Families and first-time pilots want a ready-to-fly camera quadcopter that can bump into a wall without wrecking its propellers. They fly it indoors or in a calm garden, aim the camera before take-off and watch the picture on a phone. The buyer is a toy maker. It moulds, sprays, prints and assembles in its own halls, populates circuit boards, and buys stamped, turned, headed, die-cast, sintered, rubber, foam and electrical parts from nearby suppliers.

The aircraft must fly on the lithium polymer cell that the buyer already stocks: 3.7 V, 400 mAh, 10 A, 11 g, 20 × 40 × 8 mm. Old cells may reach 42 mm in length and 9 mm in thickness. The cell is charged outside the aircraft, so a child must be able to swap it without tools. Guards and landing gear must also come off by hand. A shop must be able to change a worn motor with ordinary hand tools. The handset and the phone link use the 2.4 GHz band. The handset and charger exist already.

| Need | Target or limit |
|---|---|
| Yearly volume | 100,000 |
| Size class | 310 mm, over the guards |
| Box compartment, ready to fly | 350 × 350 × 120 mm |
| Flying mass, with camera and guards | 150 g at most |
| Full-throttle lift, fresh cell | at least 1.4 times the weight |
| Flight time | 6 min |
| Mean power in flight | 14 W |
| Camera aim | level to at least 35° down |
| Drop on a wooden floor | 1 m, nothing broken but a propeller |
| Surroundings | 5 to 35 °C, dry |
| Factory cost, without handset and charger | 14 US dollars at most |

# The design

**How much air four rotors can have**

At the mass limit of 150 g, 1.4 times the weight is 2.06 N, so each rotor must be able to lift 0.52 N. The cell holds 1.48 Wh, and I count on nine tenths of it. Six minutes then leave only 13 W, so propeller area comes first.

I set the rotors at the corners of a square, with the nose between two of them. With one arm pointing forward, the same rotors and guards would span 210 + 2 × 81 = 372 mm, which is too much for the compartment. In the square, the axes are 148.5 mm apart and each guard reaches 80.9 mm from its axis, so the aircraft measures 310.3 mm. Propellers of 64.5 mm radius leave 19.5 mm between neighbouring tips.

Small propellers straight on the motor shafts would be cheaper. But hovering at 0.34 N takes an ideal 1.12 W on my disc (T^1.5 / √(2ρA)), and twice that at half the diameter. The cell cannot pay for it. Brushless motors would turn the large propeller directly, but four of them with their speed controllers strain the cost limit.

**Getting torque from a cheap motor**

I choose the 8 × 20 mm coreless brushed motor. It gives about 0.7 mN·m per ampere above 0.15 A. I estimate that the propeller needs 4.4 mN·m at 4,400 rpm to hover and 6.8 mN·m at 5,500 rpm for 0.52 N. Driven directly, hovering would draw over 6 A per motor. With a 6:1 gear pair at 90 %, 1.3 A gives 0.7 × 1.15 × 6 × 0.9 = 4.3 mN·m, and 2 A gives 7.0 mN·m. At 33,000 rpm the motor generates 2.4 V. Losses in windings, leads and cell add 1.8 V, which uses up a fresh cell's 4.2 V, so there is no speed in hand.

One stage does it: 9 and 54 teeth at module 0.4, on 12.6 mm centres. The pinion is shifted by +0.4 to strengthen its roots and the wheel by −0.4, which keeps the centre distance. The tooth force at 2 A is 1.3 mN·m / 1.8 mm = 0.72 N. A PA6 pinion runs dry on an acetal wheel.

The rotor shaft is C45 steel, 1.47 mm thick, in two oiled bronze bushes whose middles are 12.4 mm apart. Lift passes through propeller screw, sleeve, shaft and wheel hub into the lower bush. One acetal carrier holds motor and bushes, so a single moulding sets the gear centres.

**A body that opens for a motor**

Two ABS shells meet at a seam and form four closed arms. Lift is no problem for them: 19 mm inboard of the rotor, where an arm is narrowest, the moment is only 10 N·mm. The 0.9 mm wall is there for moulding and handling. Glued shells would save screws but end the motor change, so fourteen screws go in from below. Eight of them clamp the carriers. They lie above the gear wheels, so each wheel has holes that let screw and driver through, and wheel and sleeve keep their press fits.

At 100,000 a year every plastic piece is injection moulded. I shape them to open in one straight pull. Only the camera's front and its bracket need a slide each, because some of their features lie across the pull. The motor hoods have open slots and the gear covers have holes, which dry use allows.

**What meets the wall and the floor**

Guards and skids are polypropylene, which bends where ABS would crack. A closed ring round each propeller would protect best, but it adds weight and power. I use a 115° arc on three spokes. The spokes pass under the blades, and the rim stands nearly 14 mm beyond their tips and level with them; 7 mm lower, it would let a shelf's edge or a hand in over it. Between neighbouring rims 114 mm would stay open, enough for a table leg. A polypropylene bar, 2.6 × 3 mm, closes each of these four gaps. Its pegs snap into eyes at the rims' ends, and a hand pulls it up before a guard comes off. A 14 × 2.8 mm tongue plugs into the shell, where a latch that a fingernail can lift holds it.

Each skid is a loop with two split pegs. Their barbs slope at 45°, so a hand can pull them out. A flat on each peg stops the skid from going in the wrong way round.

**Cell, camera and door share the belly**

The cell lies 0.5 mm from the aircraft's middle, so a change of cell hardly moves the balance. Its bay is 21.2 × 43 × 9.4 mm. Foam on the door and on the front wall holds a new cell and gives way to an old one. The plug and its leads tuck into a pocket above the cell.

The camera wants the same central place, so it hangs on the battery door. A servo tilt would cost money, mass and current. A friction ring and a hand do the job, with stops at level and at 40° down. Fully tilted, the lens rim stays about 9 mm above the floor.

**Current and wires**

Full throttle draws up to 8.6 A, within the cell's 10 A. The small slide switch is rated at 0.5 A, so it only works the gates of two transistors on the flight board. The board limits each motor to 2 A, which is also its plug's rating. A motor pair and a light pair run through each arm to keyed plugs. Three wires with slack for door and tilt feed the camera through a socket in the belly. Both wire aerials are 31 mm long, a quarter wave at 2.4 GHz.

**Putting it together**

Bushes, motors and pinions go into the carriers. Door, switch, lights and camera socket are laid in the lower shell. The camera's bracket is screwed to the door and the cell laid in, now or later through the open door. The bay then traps door pins, switch and camera socket. The board is screwed down over the bay. Then come carriers, wheels with shafts, sleeves and plugs, the upper shell and the gear covers. The camera goes onto its pivot in the bracket. Propellers, guards, the bars between them and skids come last. For a worn motor, the door is opened so that a driver gets past the camera, the bars, guards, propellers, gear covers and upper shell come off, and the wheels stay on their shafts. The motor is then pulled up out of its carrier; its spare must come with a pinion pressed on and a plug on its leads.

**Check against the brief**

- Volume: met in the choice of process; all plastic pieces are moulded. Mould cavities and assembly time for 100,000 a year are still to be worked out.
- Size class and compartment: met, 310.3 × 310.3 × 105 mm in a space of 350 × 350 × 120 mm.
- Mass: I budgeted 118 g, but the pieces add up to about 138 g. That is under 150 g, to be weighed with the boards' components, which aren't drawn.
- Lift: 4 × 0.52 N / 1.35 N = 1.54 times the weight by estimate, to be tested. It falls to about 1.2 times at 3.5 V.
- Flight time: missed with camera and guards. 1.33 Wh at 17.6 W is about 4.5 min. Without both I expect 7 min at 11 W. For 6 min with both, the draw must fall to 1.33 Wh / 0.1 h = 13.3 W, so a lighter airframe and a better propeller have to be worked out before release.
- Power: missed with both fitted, 17.6 W against 14 W; met without them.
- Camera aim: met, 0 to 40° where 35° is asked.
- Stocked cell: met, with room for 42 mm length and 9 mm thickness. At those sizes the foam is squeezed to about a fifth, and its push on the door's catch is to be tested.
- Changes by hand, and motor by screwdriver: met in layout; the forces on latches, skid pegs and bars are to be tested. For a new cell the aircraft must be lifted or turned over, because the camera swings down with the door.
- Drop, temperature and 2.4 GHz links: to be tested.
- Cost: not costed, so the 14 dollars aren't shown; bought parts, mouldings and assembly must be priced before release. Brushed motors, hand tilt and straight-pull moulds serve it.

The weak spots are my own trades. Rims and bars fend off walls and table legs, but the bars and their eyes cost 3.5 g and some flight time. A knock on a rim levers at its tongue, 21 mm below, and a hard push bends a bar toward the blades; both are to be tested. A child's finger can still reach the blades from above or below, so they must be made softer and blunter unless a test shows that they can't injure it. The model doesn't have these changes yet: it still has the present blades, and it lacks the lighter airframe and better propeller that the flight time calls for. A knock on the camera goes into the door's hinge and catch; their strength in a fall onto the lens must be worked out, and pins or hook thickened if it falls short. The gears' contact ratio is only about 1.3, and 1.1 with the centres 0.09 mm too far apart, so the centre distance must be measured on the first moulded carriers.

design.py (build123d, millimetres) builds the pieces and their assembly, and ends with product, the parts list, where each made piece names the folder of its shop programs. Its other words: bodies: what moves as one, the first standing still; joins: how the copies of a body hold; joints: a tree, each at 0 in the pose drawn; holds_by: the pair that keeps a setting, or hand, or load; lifted: off the floor for this move; stops: copies that meet at the end of a range; couples: gears, screws, belts and cables; followers: pushed along until they touch; cables: drawn only; order: each copy with the way it comes from, and how far; show: about six seconds of the product at work; limbs: a latch, tab or flap that bends as part of its piece; yearly: how many are made in a year; spec: the ratings, loads, sizes and flows of such a product; drives: what moves each axis; tools: tool points with their payload; balances: it walks, flies, swims or balances. Part 1 of 3:

FILE: design.py
"""Toy camera quadcopter, 310 mm class: four geared coreless drives in a moulded X shell, guards, skids and a hand-tilted WiFi camera."""

import functools
import math
from bisect import bisect

from build123d import *


# ---- Airframe. Heights count from the seam between the shells; on an arm, x runs outward.
SEAM = 79                      # above the floor
ARM = 105                      # middle to rotor axis
ARMS = (225, 315, 45, 135)     # front right, front left, rear left, rear right
HANDS = (1, -1, 1, -1)         # 1 turns anticlockwise, seen from above
PROP_ANGLES = (-40, -96, -48, -131)
WALL, RIB, DRAFT = 0.9, 0.9, 0.6
WAIST = 27                     # reach at which neighbouring arms part
POD_R = 12.9
# reach along the arm, half width at the seam, height and fullness above it, depth and fullness below it
SKIN = [(0, 19, 19.6, 2.1, 16, 2.3),
        (WAIST, 19, 18.1, 2.05, 14.8, 2.3),
        (40, 14.2, 16.5, 2.1, 12.7, 2.3),
        (50, 12.3, 15, 2.1, 10.8, 2.3),
        (60, 10.7, 13.4, 2.2, 9.3, 2.3),
        (70, 9.3, 11.5, 2.3, 8.2, 2.4),
        (80, 8.1, 9.5, 2.4, 7.2, 2.4),
        (86, 7.9, 8.3, 2.6, 6.6, 2.5),
        (92, 8.9, 7.3, 3.2, 6.3, 2.8),
        (98, 11.3, 6.8, 4.4, 6, 3.3),
        (102, 12.6, 6.7, 4.9, 6, 3.5),
        (ARM, POD_R, 6.7, 5, 6, 3.5)]
SKIN_LEAN = 0.04               # draft at the seam
DISC_D, DISC_TOP, SHAFT_HOLE = 18.4, 7.3, 5.2
HOOD_X, HOOD_D, HOOD_TOP, HOOD_ROUND = -13, 11.3, 13.6, 1.8
DIMPLE_AT, DIMPLE_D, DIMPLE_DEPTH = 49, 2, 0.3      # a small round dimple on each arm's crest
VENT_ANGLE, VENT_SILL, VENT_REACH, HOOD_HOLE = 28, 8.8, 2.8, 2
CHEEK_ANGLE, CHEEK_W, CHEEK_R, CHEEK_TOP = 60, 1.6, 14, 3.6
HOUSING_R, NOSE_R, HOUSING_BOTTOM, HOUSING_DRAFT = 12.6, 6.4, -11.5, 1
DECK, DECK_VENT_AT, DECK_VENT_D = -7.8, 7.4, 6      # top of the deck over the gears, and a hole in it
BOX_W, BOX_L, BOX_HOLLOW, BOX_ROUND, BELLY = 39.6, 70, 3.7, 3, -20
PAD_AT, PAD_L, PAD_W, PAD_BOTTOM = 41.4, 14.6, 7.6, -18.7
PAD_FLARE = [(PAD_BOTTOM, 0), (-13, 1.1), (-7.5, 4.2)]      # height, and how far a skid's pad has spread there as it blends into the arm
LED_AT, LED_D, LED_SEAT = 56.4, 5, -6.7
WIRE_RIB_AT, WIRE_RIB_TOP, WIRE_SLOT_Y, WIRE_SLOT_W, WIRE_SLOT_FLOOR = 74, -1, 4.2, 1.2, -3
TAB_L, TAB_TOP = 2, 1.5        # tabs that locate the rims

# ---- Tapping screws for plastics: pilot, clearance hole, boss, well for the head
SCREW, PILOT, CLEAR, BOSS, WELL = 1.7, 1.35, 1.9, 3.6, 3.7
SMALL_SCREW, SMALL_PILOT, SMALL_CLEAR, SMALL_BOSS, SMALL_WELL = 1.4, 1.1, 1.6, 3.3, 2.9
POST_D, POST_FLOOR, SOCKET_DEPTH, PILOT_DEPTH = 5.7, 1.2, 0.8, 7.2
ARM_SCREW_AT, ARM_POST_TOP = 66, 4
WAIST_SCREW_AT, WAIST_POST_TOP = 24.5, 6
POD_SCREW_Y = 6.8

# ---- Drive, from the rotor axis
MODULE, PINION_TEETH, GEAR_TEETH, SHIFT, BACKLASH = 0.4, 9, 54, 0.4, 0.08
PINION_RELIEF, GEAR_RELIEF = 0.05, 0.02      # off the tips: contact ratio 1.3, and 1.1 with the centres 0.09 too far apart
RATIO = GEAR_TEETH // PINION_TEETH
MOTOR_X = -MODULE * (PINION_TEETH + GEAR_TEETH) / 2
MOTOR_D, MOTOR_L, MOTOR_FACE, MOTOR_SHAFT_D, MOTOR_SHAFT_L = 8, 20, -8.9, 1, 5.2     # coreless motor 820
MOTOR_STOP_D, MOTOR_FLOAT = 4, 0.3     # a ring in the hood keeps the motor from creeping up
MOTOR_LEADS = 2.1              # from its axis to where the leads leave the end cap
GEAR_Z, GEAR_FACE, GEAR_WEB, GEAR_RIM_R, GEAR_HUB_D, GEAR_HUB_L = -12.9, 2.4, 1, 9.1, 4, 3.7
GEAR_HOLES, GEAR_HOLE_D, GEAR_HOLE_R = 6, 3.8, POD_SCREW_Y      # the pod's two screws and their driver pass through opposite holes
PINION_Z, PINION_L, PINION_BORE = -13.1, 3.6, 0.98
BUSH_BORE, BUSH_D, BUSH_L, BUSH_PROUD = 1.5, 4, 2, 0.2     # sintered bush 1.5 x 4 x 2
SHAFT_D, SHAFT_L, KNURL_L, KNURL_BORE = 1.47, 26, 3.5, 1.39
PLATE_Z, PLATE_T, EAR_D = -2.5, 1.2, 4.8
SHAFT_TUBE_D, SHAFT_TUBE_BORE, SHAFT_TUBE_TOP = 5.6, 3.4, 5.3
MOTOR_TUBE_D, MOTOR_TUBE_TOP, MOTOR_LIP, MOTOR_LIP_HOLE = 10, 1.5, 0.9, 5.6
MOTOR_RIBS, MOTOR_RIB_W, MOTOR_GRIP, MOTOR_RELIEF = 3, 1.6, 0.09, 0.12      # ribs grip the can, tight on its diameter; between them the tube stands clear and springs
BUSH_ZS = (DECK - WALL - BUSH_PROUD, SHAFT_TUBE_TOP + BUSH_PROUD - BUSH_L)
SLEEVE_Z, SLEEVE_TOP, SLEEVE_D, SLEEVE_FLAT, COLLAR_D, FLAT_FROM = 5.7, 20, 3.4, 1.35, 4.4, 14.5
COVER_H, COVER_EARS, COVER_EAR_D, COVER_SINK, COVER_LIP = 3, (13.8, -19.8), 4.7, 1.2, 1.1
COVER_WALL = 1
COVER_VENTS, COVER_VENT_D, COVER_VENT_R = 5, 4.8, 6.5

# ---- Propeller
PROP_R, PROP_FOOT, PROP_TOP, PROP_POST_D, PROP_SEAT, PROP_WELL = 64.5, 8.3, 26, 5.3, 21.8, 3.2
# radius; leading edge y, z; trailing edge y, z; camber; thickness
BLADE = [(0, 6, 25, -6, 25, 0, 1.7),
         (5, 6, 25.3, -8, 21.8, 0.9, 1.5),
         (11, 5.7, 25.5, -12, 18.9, 1.3, 1.3),
         (21, 5.2, 25.4, -15.6, 16.8, 1.3, 1.15),
         (35, 4.5, 25.2, -12.3, 18.7, 1, 1),
         (50, 3.8, 24.9, -8.4, 20.8, 0.6, 0.9),
         (66, 3.1, 24.6, -4.3, 22.8, 0.3, 0.85)]
BLADE_EDGE = 0.6
# corners of a blade in plan, each with its radius
BLADE_PLAN = [(0, 3.4, 0), (3.8, 5.9, 1), (PROP_R - 1.5, 3, 2.5), (PROP_R, -4.4, 4), (21, -15.6, 1.2), (0, -3.4, 0)]
GUSSET_ANGLE, GUSSET_REACH, GUSSET_FOOT = 48, 6.4, 18.6

# ---- Guard, from the rotor axis
RIM_R, RIM_Z, RIM_H, RIM_T, RIM_LEAN, RIM_ARC = 79.6, 22.7, 3.9, 1.6, 25, 115
EYE_D, EYE_BORE, EYE_H, BAR_W, BAR_H = 5.2, 2.5, 3.8, 2.6, 3      # eyes at the rims' ends, and the bars that snap into them from above
SPOKE_W, SPOKE_H, SPOKE_END_H, SPOKE_ANGLE, SPOKE_FROM, KNEE, KNEE_ROUND, SPOKE_ROUND = 2.6, 2.8, 2, 48, 2.2, (51, 5.6), 25, 0.7
ROOT_R, ROOT_Z = 24, 0.05
ROOT_POCKET, ROOT_POCKET_FROM = 1.4, 16
TONGUE_W, TONGUE_TIP, TONGUE_PLAY, TONGUE_LEAD, GROOVE = 14, 3.3, 0.05, 1, 0.7      # the tongue is as thick as the root; the latch runs in its groove and keys it
SLOT_W, SLOT_TOP = TONGUE_W + 2 * TONGUE_PLAY, ROOT_Z + SPOKE_H + TONGUE_PLAY
LATCH_Z = SLOT_TOP - GROOVE
LATCH_W, LATCH_T, LATCH_TIP, LATCH_ROUND, BARB_AT, BARB, BARB_W = 4.4, 0.9, 20.8, 0.6, 19, 0.55, 2.8

# ---- Skid: height above the floor, reach along the arm, half length along it, half width
LEG = [(4.2, 51.6, 1.9, 1.9), (20, 51.1, 2, 2), (32, 50.6, 2.15, 2.15), (40, 49.4, 2.5, 2.2), (49, 45.6, 3.9, 2.2), (55, 43, 5.4, 2.2), (SEAM + PAD_BOTTOM, PAD_AT, 6.5, 2.2)]
PEG_D, PEG_L, PEG_GRIP, PEG_TAPER = 4, 9.5, 0.04, 0.16
PEG_BARB, PEG_FACE, PEG_HEAD, PEG_SLIT, PEG_SLIT_FROM = 0.4, 45, 2.2, 1.3, 4.6      # the barbs' sloping faces let a hand pull the skid off again
PEG_FLAT = 1.5                 # from a peg's axis to its flat, which faces sideways: a skid fits one way only

# ---- Battery bay, door and switch
CELL_W, CELL_L, CELL_T = 20, 40, 8
CUSHION, BUFFER = (8, 30, 2), (14, 7, 4)      # foam pads on the door and on the bay's front wall, each squeezed by 30 %
HATCH_W, HATCH_FRONT, HATCH_REAR, DOOR_T, DOOR_PLAY = 23.6, -28.45, 28.85, 1.2, 0.2
HINGE_Y, HINGE_R, HINGE_PIN, HINGE_REACH, DOOR_OPEN = -25.6, 2.6, 3, 16, 95
HINGE_Z = BELLY + HINGE_R
HORN_FROM, HORN_TO, HORN_L, HORN_ROUND = 8.6, 13.8, 5.1, 0.5      # two horns on the hinge end the door's swing
FLANGE_T, FLANGE_H, FLANGE_END_H, FLANGE_END = 1, 6, 0.7, 28
# The catch frees the door at about 4 N, with 0.3 of its hook lost in the hinge's play. The cell's cushion keeps the hook seated, so the spring rests unbent and doesn't creep.
CATCH_W, CATCH_Y, CATCH_TOP, CATCH_T, CATCH_HOOK, CATCH_TAB, CATCH_FACE, CATCH_BEND = 11, 23.7, -8, 1.4, 1.2, 1.2, 22, 8
BAY_W, BAY_L, BAY_H, BAY_FRONT, BAY_WING, BAY_WALL = 21.2, 43, 9.4, -22.4, 18, 1      # room for an 802040 pouch at its longest, and swollen by an eighth
BAY_BOTTOM, BAY_ROOF, BAY_LEAD = BELLY + DOOR_T + 0.05, BELLY + DOOR_T + BAY_H, 2.5
CELL_Y = BAY_FRONT + BAY_L - CELL_L / 2 - 0.1
POCKET_W, POCKET_FRONT, POCKET_REAR, POCKET_TOP = 14.8, -14, 19, BAY_ROOF + 4.5      # over the cell: the plug and its leads are tucked in here
SOCKET_AT, SOCKET_W, SOCKET_T, SOCKET_L, PLUG_GRIP, SUPPLY_D = (3.6, 0), 6.4, 4.4, 7, 6, 1.3      # the mouth of the battery socket, which hangs on a pigtail
SWITCH_AT, SWITCH_W, SWITCH_L, SWITCH_H, SWITCH_TRAVEL, SWITCH_PITCH, KNOB = (-15.2, 23.4), 3.7, 8.7, 3.6, 2, 2.5, 1.5      # slide switch SS12D00
JACK_AT, JACK_W, JACK_L = (16, -20.2), 3.3, 5.6      # the belly's opening for the nose of the camera socket, which takes a Molex 51021-0300
JACK_BODY, JACK_H = 4.1, 9.5      # its body stands on the belly's floor, under a pad of the bay

# ---- Flight board
BOARD_W, BOARD_L, BOARD_Y, BOARD_Z, BOARD_T, BOARD_ROUND, BOARD_HOLE = 38, 42, -1, -2, 0.8, 2, 2
BOARD_SCREWS = [(x, y) for x in (-15.5, 15.5) for y in (-14, 14)]      # from the board's middle
PH, PICO = 2, 1.25             # pitches of JST PH and Molex PicoBlade
PIN_HOLES = {PH: 0.75, PICO: 0.5}
PIN_TAILS = {PH: 3.4, PICO: 2.3}      # under the bodies of JST B2B-PH-K and Molex 53047
PIN_ROOM, PIN_RELIEF_W, PIN_RELIEF_DRAFT = 1, 2.5, 5      # the bay's reliefs under the rear motor sockets
QUARTERS = ((-1, -1), (1, -1), (1, 1), (-1, 1))
MOTOR_SOCKETS = [(8.4 * x, 17.2 * y, 0 if y > 0 else 180) for x, y in QUARTERS]
LIGHT_SOCKETS = [(16.4 * x, 7.6 * y, 90 * x) for x, y in QUARTERS]
POWER_PADS, POWER_HOLE = ((-2.3, 18.6), (2.3, 18.6)), 1.15
SWITCH_SOCKET, LINK_SOCKET = (-15, 18.3, 0), (15.2, -18.3, 180)      # for the leads from the switch and from the camera socket
AERIAL_PAD, WIRE_HOLE = (17, 0), 0.6
AERIAL_D, AERIAL_RISE, AERIAL_BEND, AERIAL_L = 0.5, 8, 5, 31      # a quarter wave at 2.4 GHz
BAROMETER, FOAM_W, FOAM_L, FOAM_T, FOAM_DRY = (-15, 0), 7, 9, 3, 4.5      # FOAM_DRY: the lane across the pad's middle that has no adhesive

# ---- Camera, from the middle of its tilt axis: x across, y up, z along the lens
CAMERA_AT, TILT = (0, 6, 30), 40
CASE_W, CASE_H, CASE_ROUND, CASE_FRONT, CASE_SPLIT, CASE_BACK, CASE_WALL = 33, 29, 2, 9, -6, -15, 0.9
RING_D, RING_H, BARREL_D, BARREL_END, BARREL_BORE = 27.2, 1, 25.8, 16.5, 23.6
BEZEL_D, BEZEL_FACE, BEZEL_EYE = 25.2, 18, 5.4
PIVOT_D, PIVOT_END, PIVOT_PAD_D, PIVOT_PAD, PIVOT_PILOT = 7, -21, 11, -16.6, 1.85
PIVOT_BACKING, PIVOT_SCREW, PIVOT_SCREW_L, PIVOT_HEAD = 1.1, 2.3, 5, 9
STOP_D, STOP_R, STOP_L = 2.4, 7.6, 1.8
DRUM_D, DRUM_FACE, DRUM_END, DRUM_WALL, CAP_D, CAP_END, CAP_WALL = 20.8, -16.9, -23.4, 1.1, 20, -25.2, 1.2
DRUM_FLOOR, RING_CORD, RING_SEAT, PIVOT_PLAY = 1.7, 1.5, 0.8, 0.1      # the friction ring is squeezed 20 % once the play is taken up
STALK_W, STALK_T, STALK_ROUND, FOOT_END, FOOT_T, FOOT_RIB, PEDESTAL_H, FOOT_SCREWS = 15, 3.5, 2.5, 9, 1.7, 1.2, 5.4, (-6, 6)
CUP_H, CUP_SPIGOT, CUP_RIB = 4.1, 0.5, 10.6      # the door's cups for the bracket's screws
FOOT_TOP = SEAM + BELLY - PEDESTAL_H - CAMERA_AT[2]
CAM_BOARD_W, CAM_BOARD_H, CAM_BOARD_FACE, CAM_SCREWS = 28.2, 24.6, 3.5, ((11.8, -9.6), (-11.8, 9.6))
CAM_LEAD_PADS, CAM_AERIAL_PAD = ((12.4, 2.6), (12.4, 6.2), (12.4, 9.8)), (6.6, 10.2)
CAM_LEAD_HOLE_AT, CAM_LEAD_HOLE_D, GROMMET_BORE, GROMMET_D = (10.8, 6.2), 3.8, 2.4, 4.8
GLUE_GAP = 0.08                # round the spigots of bezel and cap
LENS_BASE, LENS_D, LENS_L = 8.5, 8, 11


# ---------------------------------------------------------------- helpers
def slope(degrees):
    return math.tan(math.radians(degrees))


def polar(r, degrees):
    return r * math.cos(math.radians(degrees)), r * math.sin(math.radians(degrees))


def blend(rows, x):
    """The row at x, on curves through the given rows that never overshoot them."""
    k = min(max(bisect([r[0] for r in rows], x) - 1, 0), len(rows) - 2)
    step = rows[k + 1][0] - rows[k][0]
    t, out = min(max((x - rows[k][0]) / step, 0), 1), []
    for i in range(1, len(rows[0])):
        rate = lambda j: (rows[j + 1][i] - rows[j][i]) / (rows[j + 1][0] - rows[j][0])
        mean = lambda p, q: 2 * p * q / (p + q) if p * q > 0 else 0
        p, q = mean(rate(max(k - 1, 0)), rate(k)), mean(rate(k), rate(min(k + 1, len(rows) - 2)))
        out.append((1 + 2 * t) * (1 - t) ** 2 * rows[k][i] + t * (1 - t) ** 2 * step * p + t * t * (3 - 2 * t) * rows[k + 1][i] + t * t * (t - 1) * step * q)
    return out


def post(d, root, tip, at=(0, 0), draft=DRAFT):
    """An upright boss or core pin: d across at its tip, wider toward its root by the draft."""
    h, plane = abs(tip - root), Plane((*at, root), x_dir=(0.6, 0.8, 0), z_dir=(0, 0, tip - root))
    return Solid.make_cone(d / 2 + h * slope(draft), d / 2, h, plane) if draft else Solid.make_cylinder(d / 2, h, plane)


def hole(d, z0, z1, at=(0, 0)):
    return post(d, z0, z1, at, draft=0)


def pilot(d, mouth, floor, at=(0, 0)):
    """A cored hole for a tapping screw; it narrows a little toward its floor."""
    return post(d - abs(floor - mouth) * slope(DRAFT), mouth, floor, at)


def rib(x0, x1, y0, y1, root, tip, draft=0.5):
    """An upright rib or pad: that size at its tip, wider toward its root by the draft."""
    outline = lambda z, e: Wire.make_polygon([(x0 - e, y0 - e, z), (x1 + e, y0 - e, z), (x1 + e, y1 + e, z), (x0 - e, y1 + e, z)])
    return Solid.make_loft([outline(root, abs(tip - root) * slope(draft)), outline(tip, 0)], ruled=True)


def block(x0, x1, y0, y1, z0, z1):
    return Solid.make_box(abs(x1 - x0), abs(y1 - y0), abs(z1 - z0), Plane((min(x0, x1), min(y0, y1), min(z0, z1))))


def pod(angle):
    return Rot(0, 0, angle) * Pos(ARM, 0, 0)


def on_arms(*features):
    return [Rot(0, 0, a) * f for a in ARMS for f in features]


def on_pods(*features):
    return [pod(a) * f for a in ARMS for f in features]


def rounded_outline(corners):
    """A face through (x, y, radius) corners."""
    with BuildSketch() as s:
        Polygon(*[c[:2] for c in corners], align=None)
        for x, y, r in corners:
            if r:
                fillet(s.vertices().sort_by_distance((x, y, 0))[0], r)
    return s.sketch.face()


def side_rib(x0, x1, corners, root, tip):
    """A drafted rib along y, cut to an outline of (y, z) corners."""
    ys = [y for y, _ in corners]
    outline = Face(Wire.make_polygon([(min(x0, x1) - 1, y, z) for y, z in corners]))
    return rib(*sorted((x0, x1)), min(ys), max(ys), root, tip) & Solid.extrude(outline, (abs(x1 - x0) + 2, 0, 0))


def turned(corners):
    """A ring or disc about z through (r, z) corners."""
    return Solid.revolve(Face(Wire.make_polygon([(r, 0, z) for r, z in corners])), 360, Axis.Z)


# ---------------------------------------------------------------- the skin of the shells
def skin_section(reach, side, inset):
    """The curve from the seam up to an arm's crest. Toward the middle the sections fan round until they lie between two arms."""
    rows = [(r[0], max(r[0], WAIST) * r[1], *(r[2:4] if side > 0 else r[4:6])) for r in SKIN]

    def level(p):
        spread, height, n = blend(rows, min((p.X ** 4 + p.Y ** 4) ** 0.25, ARM))
        return ((abs(p.X * p.Y) / spread / (1 - SKIN_LEAN * p.Z / height)) ** n + (max(p.Z, 0) / height) ** n) ** (1 / n) - 1

    def meet(way):
        near, far = 0, 1
        while level(foot + way * far) < 0:
            near, far = far, far * 1.2
        for _ in range(32):
            near, far = (near, (near + far) / 2) if level(foot + way * ((near + far) / 2)) > 0 else ((near + far) / 2, far)
        return foot + way * near

    def point(turn):
        p = meet(across * math.cos(turn) + up * math.sin(turn))
        normal = Vector(*(level(p + e) - level(p - e) for e in (Vector(0.02, 0, 0), Vector(0, 0.02, 0), Vector(0, 0, 0.02)))).normalized()
        p -= normal * inset
        return Vector(ARM if reach == ARM else p.X, p.Y, side * (p.Z if turn else foot.Z))

    foot = Vector(reach, 0, -0.6 if inset else 0)
    across = meet(Vector(*polar(1, 90 - 45 * math.cos(min(reach / 70, 1) * math.pi / 2) ** 2))) - foot
    up, step = meet(Vector(0, 0, 1)) - foot, math.pi / 24
    points = [point(k * step) for k in range(13)]
    ends = [(point(0.02 * step) - point(0.01 * step)) * 100, (point(12.01 * step) - point(11.99 * step)) * 50]
    return Edge.make_spline(points, ends, parameters=list(range(13)), scale=False)


@functools.cache
def skin(side, inset=0):
    """The body above (1) or below (-1) the seam: one lofted flank, mirrored and turned to the four arms, each closed by a round pod. With inset: the room inside."""
    sections = [skin_section(ARM * k / 24, side, inset) for k in range(25)]
    flank = Shell.make_loft([Wire([s]) for s in sections]).face()
    end = Face.revolve(sections[-1], -180, Axis((ARM, 0, 0), (0, 0, 1)))
    faces = on_arms(flank, flank.mirror(Plane.XZ), end)
    z = sections[0].position_at(0).Z
    rim = [e for f in faces for e in f.edges() if e.length > 1 and all(abs(e.position_at(t).Z - z) < 1e-3 for t in (0, 0.5, 1))]
    return Solid(Shell([*faces, Face(Wire(rim))]))


def teardrop(inset, z):
    """Outline of the gear housing at height z."""
    big, small = (r - inset + min(z, 0) * slope(HOUSING_DRAFT) for r in (HOUSING_R, NOSE_R))
    angle = 90 + math.degrees(math.asin((big - small) / -MOTOR_X))
    (ax, ay), (bx, by) = polar(big, angle), polar(small, angle)
    a, b, c, d = (ax, ay, z), (bx + MOTOR_X, by, z), (bx + MOTOR_X, -by, z), (ax, -ay, z)
    return Wire([Edge.make_line(a, b), Edge.make_three_point_arc(b, (MOTOR_X - small, 0, z), c), Edge.make_line(c, d), Edge.make_three_point_arc(d, (big, 0, z), a)])


def housing(inset, z0, z1):
    return Solid.make_loft([teardrop(inset, z0), teardrop(inset, z1)], ruled=True)


def housing_wall(inset, z0, z1, at):
    """The housing's outline at height `at`, drawn straight from z0 to z1."""
    return Solid.extrude(Pos(0, 0, z0 - at) * Face(teardrop(inset, at)), (0, 0, z1 - z0))


def battery_box(inset):
    """The box under the belly; its ends are hollow, like the waist above them."""
    def outline(z):
        less = -z * slope(1.5)
        x, y = BOX_W / 2 + 0.5 - less, BOX_L / 2 + 0.4 - less
        with BuildSketch(Plane.XY.offset(z)) as s:
            with BuildLine():
                for way in (1, -1):
                    ThreePointArc((way * x, way * y), (0, way * (y - BOX_HOLLOW)), (-way * x, way * y))
                    Line((-way * x, way * y), (-way * x, -way * y))
            make_face()
            fillet(s.vertices(), BOX_ROUND)
            if inset:
                offset(amount=-inset)
        return s.sketch.face()

    with BuildPart() as p:
        loft([outline(BELLY + inset), outline(0)], ruled=True)
        fillet(p.edges().group_by(Axis.Z)[0], 1.8 - inset)
    return p.part


def skid_pad(inset):
    outline = lambda z, more: Pos(PAD_AT, 0, z) * Wire([Edge.make_ellipse(PAD_L / 2 + more - inset, PAD_W / 2 + more - inset)]).rotate(Axis.Z, 180)
    return Solid.make_loft([outline(z + inset, more) for z, more in PAD_FLARE])


def hood(inset):
    with BuildPart() as p:
        add(post(HOOD_D - 2 * inset, 3.5 - inset, HOOD_TOP - inset, (HOOD_X, 0), 1))
        fillet(p.edges().group_by(Axis.Z)[-1], HOOD_ROUND - inset)
    return p.part


def hood_vents():
    def outline(z):
        e = (z - VENT_SILL) * slope(1)
        return Wire.make_polygon([(r - e, s * (r * slope(VENT_ANGLE / 2) + e), z) for r, s in ((VENT_REACH, -1), (HOOD_D / 2 + 1, -1), (HOOD_D / 2 + 1, 1), (VENT_REACH, 1))])

    vent = Solid.make_loft([outline(VENT_SILL), outline(HOOD_TOP + 1)], ruled=True)
    return [Pos(HOOD_X, 0, 0) * Rot(0, 0, a) * vent for a in ARMS]


@functools.cache
def upper_form(inset):
    with BuildPart() as p:
        add(skin(1, inset))
        add(on_pods(post(DISC_D - 2 * inset, 3 - inset, DISC_TOP - inset, draft=3)))
        add(on_pods(hood(inset)))
    return p.part


@functools.cache
def lower_form(inset):
    with BuildPart() as p:
        add(skin(-1, inset))
        add(battery_box(inset))
        add(on_arms(skid_pad(inset)))
        add(on_pods(housing(inset, DECK - WALL + inset if inset else HOUSING_BOTTOM, 0)))
    return p.part


# Screws that close the shells: place, top of the lower shell's post
SHELL_SCREWS = [(polar(ARM_SCREW_AT, a), ARM_POST_TOP) for a in ARMS] + [((x, 0), WAIST_POST_TOP) for x in (-WAIST_SCREW_AT, WAIST_SCREW_AT)]
POD_SCREWS = [tuple((pod(a) * Pos(0, y, 0)).position)[:2] for a in ARMS for y in (-POD_SCREW_Y, POD_SCREW_Y)]
BOARD_BOSSES = [(x, BOARD_Y + y) for x, y in BOARD_SCREWS]


# ---------------------------------------------------------------- airframe
def guard_latch():
    """It hangs from a tab in the slot's mouth, which stops a guard that is upside down. Its square barb is lifted by a nail."""
    top = LATCH_Z + LATCH_T
    with BuildPart() as p:
        with BuildSketch(Plane.XY.offset(LATCH_Z)):
            with Locations((POD_R - 1, 0)):
                plan = Rectangle(LATCH_TIP - POD_R + 1, LATCH_W, align=(Align.MIN, Align.CENTER))
            fillet(plan.vertices().group_by(Axis.X)[-1], 2)
        extrude(amount=LATCH_T)
        with BuildSketch(Plane.XZ):
            Polygon((POD_R - 1, top), (POD_R + LATCH_ROUND - 0.3, top), (POD_R - 0.7, top + LATCH_ROUND), (POD_R - 1, top + LATCH_ROUND), align=None)
        extrude(amount=LATCH_W / 2, both=True)
        with BuildSketch(Plane.XZ):
            Polygon((BARB_AT, LATCH_Z), (BARB_AT + 0.02, LATCH_Z - BARB), (BARB_AT + 0.35, LATCH_Z - BARB), (BARB_AT + 1.35, LATCH_Z), align=None)
        extrude(amount=BARB_W / 2, both=True)
    return p.part


def guard_slot(end):
    return block(TONGUE_TIP - 0.3, end, -SLOT_W / 2, SLOT_W / 2, -1, SLOT_TOP)


DIMPLE_FLOOR = blend(SKIN, DIMPLE_AT)[1] - DIMPLE_DEPTH


def dimples(more=0):
    return on_arms(hole(DIMPLE_D + 2 * more, DIMPLE_FLOOR - more, DIMPLE_FLOOR + 2, (DIMPLE_AT, 0)))


def make_upper_shell():
    """The top of all four arms, with motor hoods and the slots and latches for the guards."""
    with BuildPart() as room:
        add(upper_form(WALL))
        add(on_arms(post(DIMPLE_D + 0.8, DIMPLE_FLOOR + 1, DIMPLE_FLOOR - WALL - 0.1, (DIMPLE_AT, 0), 30)), mode=Mode.SUBTRACT)      # keeps the wall whole under a dimple
        add([post(BOSS, 21, top, at) for at, top in SHELL_SCREWS], mode=Mode.SUBTRACT)
        add([post(BOSS, 8, PLATE_Z + PLATE_T, at) for at in POD_SCREWS], mode=Mode.SUBTRACT)
        add(on_pods(*[rib(TONGUE_TIP + 0.5, POD_R, y - RIB / 2, y + RIB / 2, 8, SLOT_TOP) for y in (-4, 4)]), mode=Mode.SUBTRACT)      # ribs over the guard's tongue
        add(on_pods(*[rib(0, POD_R, *sorted((s * (SLOT_W / 2 - 0.05), s * (SLOT_W / 2 + RIB))), 8, -1) for s in (-1, 1)]), mode=Mode.SUBTRACT)      # and along both its edges, from the screw bosses to the wall
        add(on_pods(post(MOTOR_STOP_D, HOOD_TOP, MOTOR_FACE + MOTOR_L + MOTOR_FLOAT, (HOOD_X, 0))), mode=Mode.SUBTRACT)
    with BuildPart() as p:
        add(upper_form(0))
        add(on_pods(*[Rot(0, 0, a) * rib(POD_R - 2, CHEEK_R, -CHEEK_W / 2, CHEEK_W / 2, 0, CHEEK_TOP) for a in (-CHEEK_ANGLE, CHEEK_ANGLE)]))
        add(room.part, mode=Mode.SUBTRACT)
        add([hole(BOSS - 0.2, 0, PLATE_Z + PLATE_T, at) for at in POD_SCREWS])
        add(on_pods(guard_slot(POD_R + 1)) + dimples(), mode=Mode.SUBTRACT)
        add(on_pods(guard_latch()))
        add(on_pods(*hood_vents(), hole(HOOD_HOLE, HOOD_TOP - 3, HOOD_TOP + 1, (HOOD_X, 0)), hole(SHAFT_HOLE, DISC_TOP - 2, DISC_TOP + 1)), mode=Mode.SUBTRACT)
        add([pilot(PILOT, top, top + PILOT_DEPTH, at) for at, top in SHELL_SCREWS + [(at, PLATE_Z + PLATE_T) for at in POD_SCREWS]], mode=Mode.SUBTRACT)
    return p.part


def screw_wells(more=0):
    """The wells through which the shell's screws go in from below."""
    return [post(WELL + 2 * more, root, top - POST_FLOOR + more, at) for at, top, root in [(*s, BELLY + 3) for s in SHELL_SCREWS] + [(at, PLATE_Z, HOUSING_BOTTOM + 1) for at in POD_SCREWS]]


def peg_sockets(more=0):
    """Sockets for the skids, open at the top: a lead-in and a tapered seat with a flat."""
    r, end = PEG_D / 2 + more, PAD_BOTTOM + PEG_L
    seat = Rot(0, 0, 30) * turned([(0, PAD_BOTTOM - 0.2), (r + PEG_TAPER + 0.5, PAD_BOTTOM - 0.2), (r + PEG_TAPER, PAD_BOTTOM + 0.3), (r, end), (0, end)])
    keyed = seat - rib(PEG_FLAT + 0.15 + more, PEG_D, -PEG_D, PEG_D, end + 1, PAD_BOTTOM + 0.6)
    return [Pos(x, y) * Rot(0, 0, 0 if x > 0 else 180) * keyed for x, y in (polar(PAD_AT, a) for a in ARMS)]


def ear_cores():
    """They take the lump out of the bosses for the covers' outer screws."""
    return on_pods(post(SMALL_BOSS - 2 * WALL, 0.5, HOUSING_BOTTOM + 5.1, (COVER_EARS[0], 0)))


def hinge_ribs(side):
    """On one side of the hatch: the rib that stops the door's horn, the seat of its pin, and a tie to the box's wall"""
    horn = Vector(HORN_ROUND - HORN_L, HINGE_PIN / 2 - HORN_ROUND).rotate(Axis.Z, -DOOR_OPEN)
    face, top, boss, cheek = HINGE_Y + horn.X + HORN_ROUND, HINGE_Z + horn.Y + 0.5, BOARD_BOSSES[0][1] + 1, HINGE_Y + HINGE_PIN / 2 + 1
    across = lambda a, b: sorted((side * a, side * b))
    return [side_rib(*across(HORN_TO - 1.4, HORN_TO), [(face - (top - BELLY) * slope(DRAFT), BELLY), (boss + 0.03, BELLY), (boss, BELLY + 3), (face + 1.5, top), (face, top)], BELLY, top),
            rib(*across(HORN_TO + DOOR_PLAY, HINGE_REACH - 0.4), -BOX_L / 2, cheek, BELLY, HINGE_Z + 1),
            rib(*across(HORN_TO - 1, HORN_TO + 1), face + 0.1, cheek, BELLY, HINGE_Z + 1), rib(*across(HORN_TO + DOOR_PLAY, BOX_W / 2), cheek - RIB, cheek, BELLY, HINGE_Z + 1)]


def make_lower_shell():
    """The underside of the arms, with gear housings, battery box, skid sockets and light seats."""
    floor, (sx, sy), (jx, jy) = BELLY + WALL, SWITCH_AT, JACK_AT
    rim, seat = blend(SKIN, WIRE_RIB_AT)[0] - WALL - 0.25, HINGE_PIN / 2 + 0.1
    with BuildPart() as wire_rib:
        add(rib(WIRE_RIB_AT - RIB / 2, WIRE_RIB_AT + RIB / 2, -11, 11, -9, WIRE_RIB_TOP))
        add([block(WIRE_RIB_AT - 1, WIRE_RIB_AT + 1, y - WIRE_SLOT_W / 2, y + WIRE_SLOT_W / 2, WIRE_SLOT_FLOOR, 0) for y in (-WIRE_SLOT_Y, WIRE_SLOT_Y)], mode=Mode.SUBTRACT)
    with BuildPart() as room:
        add(lower_form(WALL))
        add([post(POST_D, BELLY, top + SOCKET_DEPTH, at) for at, top in SHELL_SCREWS] + [post(POST_D, HOUSING_BOTTOM, PLATE_Z, at) for at in POD_SCREWS], mode=Mode.SUBTRACT)
        add([post(BOSS, BELLY, BAY_ROOF, at) for at in BOARD_BOSSES], mode=Mode.SUBTRACT)
        add(on_arms(wire_rib.part, post(LED_D + 2 * WALL, BELLY, LED_SEAT, (LED_AT, 0)), rib(PAD_AT - RIB / 2, PAD_AT + RIB / 2, -8, 8, BELLY, PAD_BOTTOM + PEG_L - 3.5)), mode=Mode.SUBTRACT)
        add(on_arms(post(PEG_D + 2 * RIB, BELLY, PAD_BOTTOM + PEG_L, (PAD_AT, 0))), mode=Mode.SUBTRACT)
        add(on_pods(*[rib(TONGUE_TIP + 0.5, POD_R + 1, y - RIB / 2, y + RIB / 2, HOUSING_BOTTOM, 1) for y in (-4, 4)]), mode=Mode.SUBTRACT)
        add(hinge_ribs(-1) + hinge_ribs(1), mode=Mode.SUBTRACT)
        add([rib(sx - 1.5, sx + 1.5, *sorted((sy + s * (SWITCH_L / 2 + 0.1), sy + s * (SWITCH_L / 2 + 0.1 + RIB))), BELLY, floor + 3) for s in (-1, 1)], mode=Mode.SUBTRACT)
        add([rib(*sorted((sx + s * (SWITCH_W / 2 + 0.1), sx + s * (SWITCH_W / 2 + 0.1 + reach))), sy - 2, sy + 2, BELLY, floor + 3) for s, reach in ((-1, 2), (1, RIB))], mode=Mode.SUBTRACT)
    with BuildPart() as p:
        add(lower_form(0))
        add(on_pods(post(SMALL_BOSS, 0, HOUSING_BOTTOM, (COVER_EARS[0], 0)), post(SMALL_BOSS, -4, HOUSING_BOTTOM, (COVER_EARS[1], 0))))
        add(room.part, mode=Mode.SUBTRACT)
        add([post(POST_D, 0, top + SOCKET_DEPTH, at) for at, top in SHELL_SCREWS])
        add(on_arms(*[rib(WIRE_RIB_AT - RIB / 2, WIRE_RIB_AT + RIB / 2, *sorted((s * rim, s * (rim - TAB_L))), WIRE_RIB_TOP, TAB_TOP, 0) for s in (-1, 1)]))
        add(on_pods(housing_wall(WALL, HOUSING_BOTTOM - 1, DECK - WALL, HOUSING_BOTTOM)), mode=Mode.SUBTRACT)
        add(on_pods(hole(SHAFT_TUBE_D + 0.2, DECK - 2, DECK + 1), hole(MOTOR_TUBE_D + 0.2, DECK - 2, DECK + 1, (MOTOR_X, 0)), hole(DECK_VENT_D, DECK - 2, DECK + 1, (DECK_VENT_AT, 0)),
                    *[pilot(SMALL_PILOT, HOUSING_BOTTOM, HOUSING_BOTTOM + 4.2, (x, 0)) for x in COVER_EARS]), mode=Mode.SUBTRACT)
        add(screw_wells() + peg_sockets() + ear_cores() + on_arms(hole(LED_D + 0.1, BELLY + 4, LED_SEAT + 1, (LED_AT, 0))), mode=Mode.SUBTRACT)
        add([hole(CLEAR, top - 2, top + 1, at) for at, top in SHELL_SCREWS + [(at, PLATE_Z) for at in POD_SCREWS]] + [pilot(PILOT, BAY_ROOF, BAY_ROOF - 7, at) for at in BOARD_BOSSES], mode=Mode.SUBTRACT)
        add([hole(BOSS + 0.2, top, top + 2, at) for at, top in SHELL_SCREWS], mode=Mode.SUBTRACT)
        add(block(-HATCH_W / 2, HATCH_W / 2, HATCH_FRONT, HATCH_REAR, BELLY - 1, floor + 0.1), mode=Mode.SUBTRACT)      # hatch
        add(block(-HINGE_REACH - 0.2, HINGE_REACH + 0.2, HINGE_Y - seat - DOOR_PLAY, HINGE_Y + seat, HINGE_Z - seat, HINGE_Z + 2), mode=Mode.SUBTRACT)      # play in front: the open door leans on the hatch's edge and spares its pins
        add([block(sx - KNOB / 2 - 0.3, sx + KNOB / 2 + 0.3, sy - (KNOB + SWITCH_TRAVEL) / 2 - 0.3, sy + (KNOB + SWITCH_TRAVEL) / 2 + 0.3, BELLY - 1, floor + 0.1),
             block(jx - JACK_W / 2, jx + JACK_W / 2, jy - JACK_L / 2, jy + JACK_L / 2, BELLY - 1, floor + 0.1)], mode=Mode.SUBTRACT)      # openings for the switch and the camera socket
    return p.part


def make_gear_cover():
    """Closes a gear housing from below; a lip round the pinion locates it."""
    bottom = HOUSING_BOTTOM - COVER_H
    with BuildPart() as p:
        add(housing(0, bottom, HOUSING_BOTTOM))
        fillet(p.edges().group_by(Axis.Z)[0], 0.6)
        add([post(COVER_EAR_D, HOUSING_BOTTOM, bottom, (x, 0)) for x in COVER_EARS])
        add(housing_wall(COVER_WALL, bottom + COVER_WALL, 0, HOUSING_BOTTOM), mode=Mode.SUBTRACT)
        lip = NOSE_R + HOUSING_BOTTOM * slope(HOUSING_DRAFT) - WALL
        with BuildSketch(Plane.XY.offset(bottom + COVER_WALL)):
            with Locations((MOTOR_X, 0)):
                Circle(lip + 0.3)
                Circle(lip - 1.1, mode=Mode.SUBTRACT)
                Rectangle(10, 12, align=(Align.MIN, Align.CENTER), mode=Mode.SUBTRACT)
        extrude(amount=COVER_H - COVER_WALL)
        with BuildSketch(Plane.XY.offset(HOUSING_BOTTOM)):
            with Locations((MOTOR_X, 0)):
                Circle(lip - 0.1)
                Circle(lip - 1.1, mode=Mode.SUBTRACT)
                Rectangle(10, 12, align=(Align.MIN, Align.CENTER), mode=Mode.SUBTRACT)
        extrude(amount=COVER_LIP)
        with BuildSketch(Plane.XY.offset(bottom)):      # vents
            with PolarLocations(COVER_VENT_R, COVER_VENTS):
                Circle(COVER_VENT_D / 2)
            with Locations((MOTOR_X, 0)):
                Circle(1.5)
        extrude(amount=COVER_WALL, mode=Mode.SUBTRACT)
        with Locations(*[Plane((x, 0, bottom), z_dir=(0, 0, -1)) for x in COVER_EARS]):
            CounterBoreHole(SMALL_CLEAR / 2, SMALL_WELL / 2, COVER_SINK)
    return p.part


def spoke_line(past=0):
    """Middle line of the guard's spokes, in radius and height; it may run past the rim."""
    rise = (RIM_Z - KNEE[1]) / (RIM_R - KNEE[0])
    return [(1, ROOT_Z + SPOKE_H / 2), (ROOT_R + 4, ROOT_Z + SPOKE_H / 2), KNEE, (RIM_R + past, RIM_Z + past * rise)]


def guard_root():
    with BuildSketch() as s:
        Circle(ROOT_R)
        Polygon((SPOKE_FROM, 0), *[Vector(SPOKE_FROM, 0) + Vector(polar(60, a)) for a in (-SPOKE_ANGLE, SPOKE_ANGLE)], align=None, mode=Mode.INTERSECT)
    return s.sketch


def root_pockets():
    """They core a guard's root from below, between the spokes"""
    with BuildPart() as p:
        with BuildSketch(Plane.XY.offset(ROOT_Z)) as s:
            Circle(ROOT_R - 1.5)
            Circle(ROOT_POCKET_FROM, mode=Mode.SUBTRACT)
            add(guard_root(), mode=Mode.INTERSECT)
            with Locations(*[Pos(SPOKE_FROM, 0) * Rot(0, 0, a) for a in (-SPOKE_ANGLE, SPOKE_ANGLE)]):
                Rectangle(RIM_R, SPOKE_W, mode=Mode.SUBTRACT)
            Rectangle(RIM_R, 2 * LATCH_W + 1, mode=Mode.SUBTRACT)
            fillet(s.vertices(), 1)
        extrude(amount=ROOT_POCKET)
    return p.part


def make_guard():
    """Three spokes rise from a root plate to a leaning rim; the tongue plugs into the pod."""
    past, joint = 3, RIM_R - 0.3
    edge = lambda way: [(r, z + way * h / 2, bend) for (r, z), h, bend in zip(spoke_line(past), (SPOKE_H, SPOKE_H, SPOKE_H + 0.1, SPOKE_END_H), (0, KNEE_ROUND, KNEE_ROUND, 0))]
    sector = lambda face, arc: Solid.revolve(Plane.XZ * face, arc, Axis.Z).rotate(Axis.Z, -arc / 2)
    with BuildSketch() as plan:
        Circle(RIM_R + 10)
        Circle(joint, mode=Mode.SUBTRACT)
        with Locations(*[Pos(SPOKE_FROM, 0) * Rot(0, 0, a) for a in (-SPOKE_ANGLE, 0, SPOKE_ANGLE)]):
            Rectangle(RIM_R, SPOKE_W, align=(Align.MIN, Align.CENTER))
        add(guard_root())
        Circle(POD_R + 0.2, mode=Mode.SUBTRACT)
        fillet([v for v in plan.vertices() if abs(math.hypot(v.X, v.Y) - joint) < 0.01 and v.X < joint - 0.001], 3.5)
        fillet([v for v in plan.vertices() if abs(math.hypot(v.X, v.Y) - ROOT_R) < 0.01], 1)
    with BuildSketch() as rim:
        with Locations((RIM_R, RIM_Z)):
            SlotOverall(RIM_H, RIM_T, rotation=90 - RIM_LEAN)
    with BuildPart() as hoop:
        add(sector(rim.sketch.face(), RIM_ARC))
        fillet([e for f in hoop.faces().filter_by(GeomType.PLANE) for e in f.edges()], 0.6)
    with BuildPart() as p:
        extrude(plan.sketch.moved(Pos(0, 0, -1)), amount=RIM_Z + 8)
        add(sector(rounded_outline(edge(-1) + edge(1)[::-1]), RIM_ARC - 4), mode=Mode.INTERSECT)
        reach = lambda e: math.hypot(*tuple(e.position_at(0.5))[:2])
        lying = lambda e: abs(e.tangent_at(0.5).Z) < 0.9
        sides = [f for f in p.faces() if abs(f.normal_at().Z) < 0.01]
        fillet([e for f in sides for e in f.edges() if lying(e) and POD_R + 0.3 < reach(e) < joint + 0.01], SPOKE_ROUND)
        add(turned([(RIM_R + h * slope(RIM_LEAN), RIM_Z + h) for h in (-6, 6)] + [(RIM_R + 10, RIM_Z + 6), (RIM_R + 10, RIM_Z - 6)]), mode=Mode.SUBTRACT)
        add(hoop.part)
        eyes = [polar(RIM_R, s * RIM_ARC / 2) for s in (-1, 1)]
        add([post(EYE_D, RIM_Z - EYE_H / 2, RIM_Z + EYE_H / 2, at) for at in eyes])
        add([post(EYE_BORE, RIM_Z + EYE_H / 2, RIM_Z - EYE_H / 2, at) for at in eyes], mode=Mode.SUBTRACT)
        add(root_pockets(), mode=Mode.SUBTRACT)
        with BuildPart():      # tongue, with a lead-in all round
            add(block(TONGUE_TIP, POD_R + 2, -TONGUE_W / 2, TONGUE_W / 2, ROOT_Z, ROOT_Z + SPOKE_H))
            chamfer(edges().filter_by(Axis.Z).group_by(Axis.X)[0], TONGUE_LEAD)
            chamfer(edges().filter_by(Axis.Y).group_by(Axis.X)[0], 0.4)
        with BuildSketch(Plane.XY.offset(LATCH_Z - TONGUE_PLAY)) as slot:
            with Locations((LATCH_TIP + 0.7, 0)):
                Rectangle(LATCH_TIP, LATCH_W + 0.6, align=(Align.MAX, Align.CENTER))
            fillet(slot.vertices().group_by(Axis.X)[-1], 2.3)
        extrude(amount=3, mode=Mode.SUBTRACT)
        with BuildSketch(Plane.XY.offset(-1)):
            add(slot.sketch_local)
            with Locations((BARB_AT - TONGUE_PLAY, 0)):
                Rectangle(20, 20, align=(Align.MAX, Align.CENTER), mode=Mode.SUBTRACT)
        extrude(amount=4, mode=Mode.SUBTRACT)
    return p.part


def make_guard_bar():
    """Closes the gap between two guards at blade height; its pegs snap into the eyes of their rims. Heights count from the seam."""
    x, y = tuple((pod(45) * Pos(*polar(RIM_R, -RIM_ARC / 2))).position)[:2]
    low, seat, r = RIM_Z - EYE_H / 2, RIM_Z + EYE_H / 2, EYE_BORE / 2 - 0.02
    with BuildPart() as p:
        add(block(x - BAR_W / 2, x + BAR_W / 2, -y, y, PROP_TOP - BAR_H, PROP_TOP))
        fillet(p.edges().filter_by(Axis.Y), 0.7)
        add([block(x - BAR_W, x + BAR_W, s * (y - EYE_D / 2 - 0.5), s * (y + 1), low, seat) for s in (-1, 1)], mode=Mode.SUBTRACT)
        peg = turned([(0, low - 1), (r - 0.3, low - 1), (r + 0.1, low - 0.45), (r + 0.1, low - 0.2), (r, low - 0.1), (r, seat + 0.5), (0, seat + 0.5)])
        for s in (-1, 1):
            add([hole(EYE_D, seat, PROP_TOP, (x, s * y)), Pos(x, s * y, 0) * peg])
    return p.part


def leg_rows():
    """Even rows along a skid's leg: height, reach, half length and half width."""
    low, high = LEG[0][0], LEG[-1][0]
    return [(z := low + (high - low) * k / 14, *blend(LEG, z)) for k in range(15)]


def skid_peg():
    """A split peg whose barbs spring out over the top of its socket"""
    r, neck, top = (PEG_D + PEG_GRIP) / 2, PEG_L + 0.1, PEG_L + PEG_HEAD
    with BuildPart() as p:
        add(turned([(0, neck), (r, neck), (PEG_D / 2 + PEG_BARB, neck + PEG_BARB * slope(PEG_FACE)), (PEG_D / 2 + PEG_BARB, neck + 0.7), (r - 0.3, top), (0, top)]))
        Box(0.6 * PEG_D, 2 * PEG_D, 2 * top, mode=Mode.INTERSECT)
        add(turned([(0, 0), (PEG_D / 2 + PEG_TAPER, 0), (r, neck), (0, neck)]))
        add(block(PEG_FLAT, PEG_D, -PEG_D, PEG_D, 0, top), mode=Mode.SUBTRACT)
        with BuildSketch(Plane.YZ):
            with Locations((0, top)):
                SlotOverall(2 * (top - PEG_SLIT_FROM), PEG_SLIT, rotation=90)
        extrude(amount=PEG_D, both=True, mode=Mode.SUBTRACT)
    return p.part


def make_skid():
    """A loop of two legs, which stand on the diagonals of two arms, and a bar. Heights count from the floor."""
    z, reach, r, _ = LEG[0]
    x, y = polar(reach, 45)
    with BuildPart() as leg:
        for height, at, long, wide in leg_rows():
            with BuildSketch(Plane((*polar(at, 45), height), x_dir=(1, 1, 0), z_dir=(0, 0, 1))):
                Ellipse(long, wide)
        loft()
        with Locations((*polar(PAD_AT, 45), LEG[-1][0])):
            add(skid_peg())
    with BuildPart() as p:
        with BuildLine(Plane.YZ.offset(x)):
            bend = z - r
            CenterArc((y - bend, z), bend, 0, -90)
            Line((y - bend, r), (0, r))
        with BuildSketch(Plane((x, y, z), x_dir=(1, 1, 0), z_dir=(0, 0, 1))):
            Circle(r)
        sweep()
        add(leg.part)
        mirror(about=Plane.XZ)
    return p.part


# ---------------------------------------------------------------- drive
def make_motor_carrier():
    """Holds motor and bushes side by side, in acetal, which bears the bushes' oil and does not swell; its ears are clamped between the shells"""
    top, low = PLATE_Z + PLATE_T, DECK - WALL
    with BuildPart() as p:
        with BuildSketch(Plane.XY.offset(PLATE_Z)):
            SlotCenterToCenter(2 * POD_SCREW_Y, EAR_D, rotation=90)
            Circle(SHAFT_TUBE_D / 2 + 0.6)
            with Locations((MOTOR_X / 2, 0)):
                Rectangle(-MOTOR_X, EAR_D)
        extrude(amount=PLATE_T)
        add([post(SHAFT_TUBE_D, PLATE_Z, tip) for tip in (low, SHAFT_TUBE_TOP)])
        add([post(MOTOR_TUBE_D - 0.1, PLATE_Z, tip, (MOTOR_X, 0)) for tip in (MOTOR_FACE - MOTOR_LIP, MOTOR_TUBE_TOP)])
        add([rib(MOTOR_X, 0, -RIB / 2, RIB / 2, PLATE_Z, tip) for tip in (DECK + 0.1, MOTOR_TUBE_TOP - 0.5)])
        seat, grip, lead = BUSH_L - BUSH_PROUD, 0.04, 0.3
        r, bore = BUSH_D / 2 - grip, SHAFT_TUBE_BORE / 2
        add(turned([(0, low), (r + lead, low), (r, low + lead), (r, low + seat), (bore, low + seat), (bore - 0.1, PLATE_Z), (bore, SHAFT_TUBE_TOP - seat),
                    (r, SHAFT_TUBE_TOP - seat), (r, SHAFT_TUBE_TOP - lead), (r + lead, SHAFT_TUBE_TOP), (0, SHAFT_TUBE_TOP)]), mode=Mode.SUBTRACT)
        r, free = (MOTOR_D - MOTOR_GRIP) / 2, (MOTOR_D + MOTOR_RELIEF) / 2
        with BuildPart(mode=Mode.PRIVATE) as motor_seat:
            add(turned([(0, MOTOR_FACE), (free, MOTOR_FACE), (free + 0.09, MOTOR_TUBE_TOP), (0, MOTOR_TUBE_TOP)]))
            with PolarLocations(0, MOTOR_RIBS, start_angle=180):
                add(block(r - 0.5, MOTOR_D, -MOTOR_RIB_W / 2, MOTOR_RIB_W / 2, MOTOR_FACE, MOTOR_TUBE_TOP), mode=Mode.SUBTRACT)
            add(turned([(0, MOTOR_FACE - 2), (MOTOR_LIP_HOLE / 2, MOTOR_FACE - 2), (MOTOR_LIP_HOLE / 2, MOTOR_FACE), (r, MOTOR_FACE), (r, MOTOR_TUBE_TOP - 1), (r + lead, MOTOR_TUBE_TOP), (0, MOTOR_TUBE_TOP)]))
        add(Pos(MOTOR_X, 0, 0) * motor_seat.part, mode=Mode.SUBTRACT)
        with Locations((0, POD_SCREW_Y, top), (0, -POD_SCREW_Y, top)):
            Hole(CLEAR / 2)
    return p.part

def toothed(teeth, shift, relief):
    """Outline of an involute wheel, 20 degrees, with a tooth on +x; each flank is one arc through three points of the involute"""
    pitch, angle = MODULE * teeth / 2, math.radians(20)
    base, tip, root = pitch * math.cos(angle), pitch + MODULE * (1 + shift) - relief, pitch - MODULE * (1.25 - shift)
    involute = lambda a: math.tan(a) - a
    thick = MODULE * (math.pi / 2 + 2 * shift * math.tan(angle)) - BACKLASH / 2
    half = lambda r: math.degrees(thick / 2 / pitch + involute(angle) - involute(math.acos(min(base / r, 1))))
    start, edges = max(base, root), []
    for k in range(teeth):
        a, after = 360 * k / teeth, 360 * (k + 1) / teeth
        at = lambda r, way, mid=a: polar(r, mid + way * half(r))
        for way in (-1, 1):
            edges.append(Edge.make_three_point_arc(*[at(r, way) for r in (start, (start + tip) / 2, tip)]))
            if root < base:
                edges.append(Edge.make_line(at(root, way), at(base, way)))
        edges.append(Edge.make_line(at(tip, -1), at(tip, 1)))
        edges.append(Edge.make_three_point_arc(at(root, 1), polar(root - 0.03, (a + after) / 2), at(root, -1, after)))
    return Face(Wire(edges))


def make_spur_gear():
    """54 teeth, module 0.4, with a thin web and lightening holes"""
    with BuildPart() as p:
        with BuildSketch():
            add(toothed(GEAR_TEETH, -SHIFT, GEAR_RELIEF))
            Circle(GEAR_RIM_R, mode=Mode.SUBTRACT)
        extrude(amount=GEAR_FACE)
        with BuildSketch(Plane.XY.offset((GEAR_FACE - GEAR_WEB) / 2)):
            Circle(GEAR_RIM_R)
            with PolarLocations(GEAR_HOLE_R, GEAR_HOLES, start_angle=90):
                Circle(GEAR_HOLE_D / 2, mode=Mode.SUBTRACT)
        extrude(amount=GEAR_WEB)
        add(post(GEAR_HUB_D, 0, GEAR_HUB_L))
        add(turned([(0, 0), (KNURL_BORE / 2, 0), (KNURL_BORE / 2, GEAR_HUB_L - 0.3), (KNURL_BORE / 2 + 0.3, GEAR_HUB_L), (0, GEAR_HUB_L)]), mode=Mode.SUBTRACT)
    return p.part


def make_pinion():
    """9 teeth, module 0.4"""
    with BuildPart() as p:
        with BuildSketch():
            add(toothed(PINION_TEETH, SHIFT, PINION_RELIEF))
        extrude(amount=PINION_L)
        add(turned([(0, 0), (PINION_BORE / 2, 0), (PINION_BORE / 2, PINION_L - 0.3), (PINION_BORE / 2 + 0.3, PINION_L), (0, PINION_L)]), mode=Mode.SUBTRACT)
    return p.part


def make_rotor_shaft():
    """Both ends are knurled for gear and sleeve, and their crests are ground with the journal so that they pass the bushes"""
    with BuildPart() as p:
        Cylinder(SHAFT_D / 2, SHAFT_L, align=(Align.CENTER, Align.CENTER, Align.MIN))
        chamfer(p.edges().filter_by(GeomType.CIRCLE), 0.2)
    return p.part


def make_propeller_sleeve():
    """Guided by the shaft's journal and pressed on its knurl; two flats drive the propeller"""
    shaft_top, r = GEAR_Z + SHAFT_L, SHAFT_D / 2 - 0.005
    with BuildPart() as p:
        add(hole(COLLAR_D, SLEEVE_Z, PROP_FOOT))
        add(post(SLEEVE_D - 0.2, PROP_FOOT, SLEEVE_TOP, draft=0.5))
        chamfer(p.edges().sort_by(Axis.Z)[-1], 0.2)
        with PolarLocations(0, 2):
            add(rib(SLEEVE_FLAT + 0.05, 3, -3, 3, SLEEVE_TOP + 0.2, FLAT_FROM), mode=Mode.SUBTRACT)
        add(turned([(0, SLEEVE_Z), (r + 0.3, SLEEVE_Z), (r, SLEEVE_Z + 0.3), (r, shaft_top - KNURL_L - 0.2), (KNURL_BORE / 2, shaft_top - KNURL_L), (KNURL_BORE / 2, shaft_top),
                    (SMALL_PILOT / 2, shaft_top), (SMALL_PILOT / 2, SLEEVE_TOP), (0, SLEEVE_TOP)]), mode=Mode.SUBTRACT)
    return p.part


def blade_line(x):
    """Points (y, z, thickness) along the camber line of a blade at radius x, from behind its trailing edge to before its leading edge."""
    y0, z0, y1, z1, camber, thick = blend(BLADE, x)
    at = lambda t: (y1 + (y0 - y1) * t, z1 + (z0 - z1) * t + 4 * camber * t * (1 - t), BLADE_EDGE + (thick - BLADE_EDGE) * 4 * t ** 1.4 * (1 - t ** 1.4) if 0 < t < 1 else BLADE_EDGE)
    return [at(-0.07 + 1.14 * k / 8) for k in range(9)]


BLADE_STATIONS = [3 * k for k in range(23)]


def propeller():
    """Turns anticlockwise, seen from above. A twisted, cambered sheet, trimmed to the blade's plan."""
    def section(x):
        upper, lower = ([(x, y, z + way * t / 2) for y, z, t in blade_line(x)] for way in (1, -1))
        curve = lambda points: Edge.make_spline([Vector(q) for q in points], parameters=list(range(9)))
        return Face(Wire([curve(upper), Edge.make_line(upper[-1], lower[-1]), curve(lower[::-1]), Edge.make_line(lower[0], upper[0])]))

    with BuildPart() as blade:
        loft([section(x) for x in BLADE_STATIONS])
        extrude(rounded_outline(BLADE_PLAN), amount=PROP_TOP + 5, dir=(0, 0, 1), mode=Mode.INTERSECT)
        with BuildSketch(Plane.XZ.rotated((0, 0, GUSSET_ANGLE))):
            Polygon((2, GUSSET_FOOT), (PROP_POST_D / 2 - 0.1, GUSSET_FOOT), (GUSSET_REACH, PROP_TOP - 1.2), (GUSSET_REACH, PROP_TOP - 0.75), (2, PROP_TOP - 1), align=None)
        extrude(amount=RIB / 2, both=True)
    with BuildPart() as p:
        add(post(PROP_POST_D, PROP_TOP - 1.2, PROP_FOOT, draft=0.5))
        add(post(PROP_POST_D - 0.4, PROP_TOP - 1.2, PROP_TOP, draft=22))
        with PolarLocations(0, 2):
            add(blade.part)
        with BuildPart(mode=Mode.SUBTRACT):      # seat with two flats
            add(post(SLEEVE_D - 0.14, PROP_FOOT, SLEEVE_TOP + 0.1, draft=0.5))
            with PolarLocations(0, 2):
                add(rib(SLEEVE_FLAT + 0.09, 3, -3, 3, SLEEVE_TOP + 0.2, FLAT_FROM + 0.2), mode=Mode.SUBTRACT)
            add(post(SLEEVE_D, PROP_FOOT, PROP_FOOT + 0.3, draft=45))
        add([hole(SMALL_CLEAR, SLEEVE_TOP, PROP_TOP), post(PROP_WELL, PROP_TOP + 1, PROP_SEAT)], mode=Mode.SUBTRACT)
    return p.part


def make_propeller_a():
    return propeller()


def make_propeller_b():
    with BuildPart() as p:
        add(propeller().mirror(Plane.XZ))
    return p.part


# ---------------------------------------------------------------- battery bay
def lead_pocket(more=0):
    """The room over the cell in which the battery plug lies; it is open below and to the rear."""
    return rib(-POCKET_W / 2 - more, POCKET_W / 2 + more, POCKET_FRONT - more, POCKET_REAR + 1, BAY_ROOF, POCKET_TOP + more, 1)


def pin_reliefs():
    """Two notches in the shoulders of the lead pocket clear the pins of the rear motor sockets"""
    floor, half = BOARD_Z + BOARD_T - PIN_TAILS[PH] - PIN_ROOM, PIN_RELIEF_W / 2
    return [rib(x - PH / 2 - half, x + PH / 2 + half, BOARD_Y + y - half, BOARD_Y + y + half, BOARD_Z, floor, PIN_RELIEF_DRAFT) for x, y, _ in MOTOR_SOCKETS if y > 0]
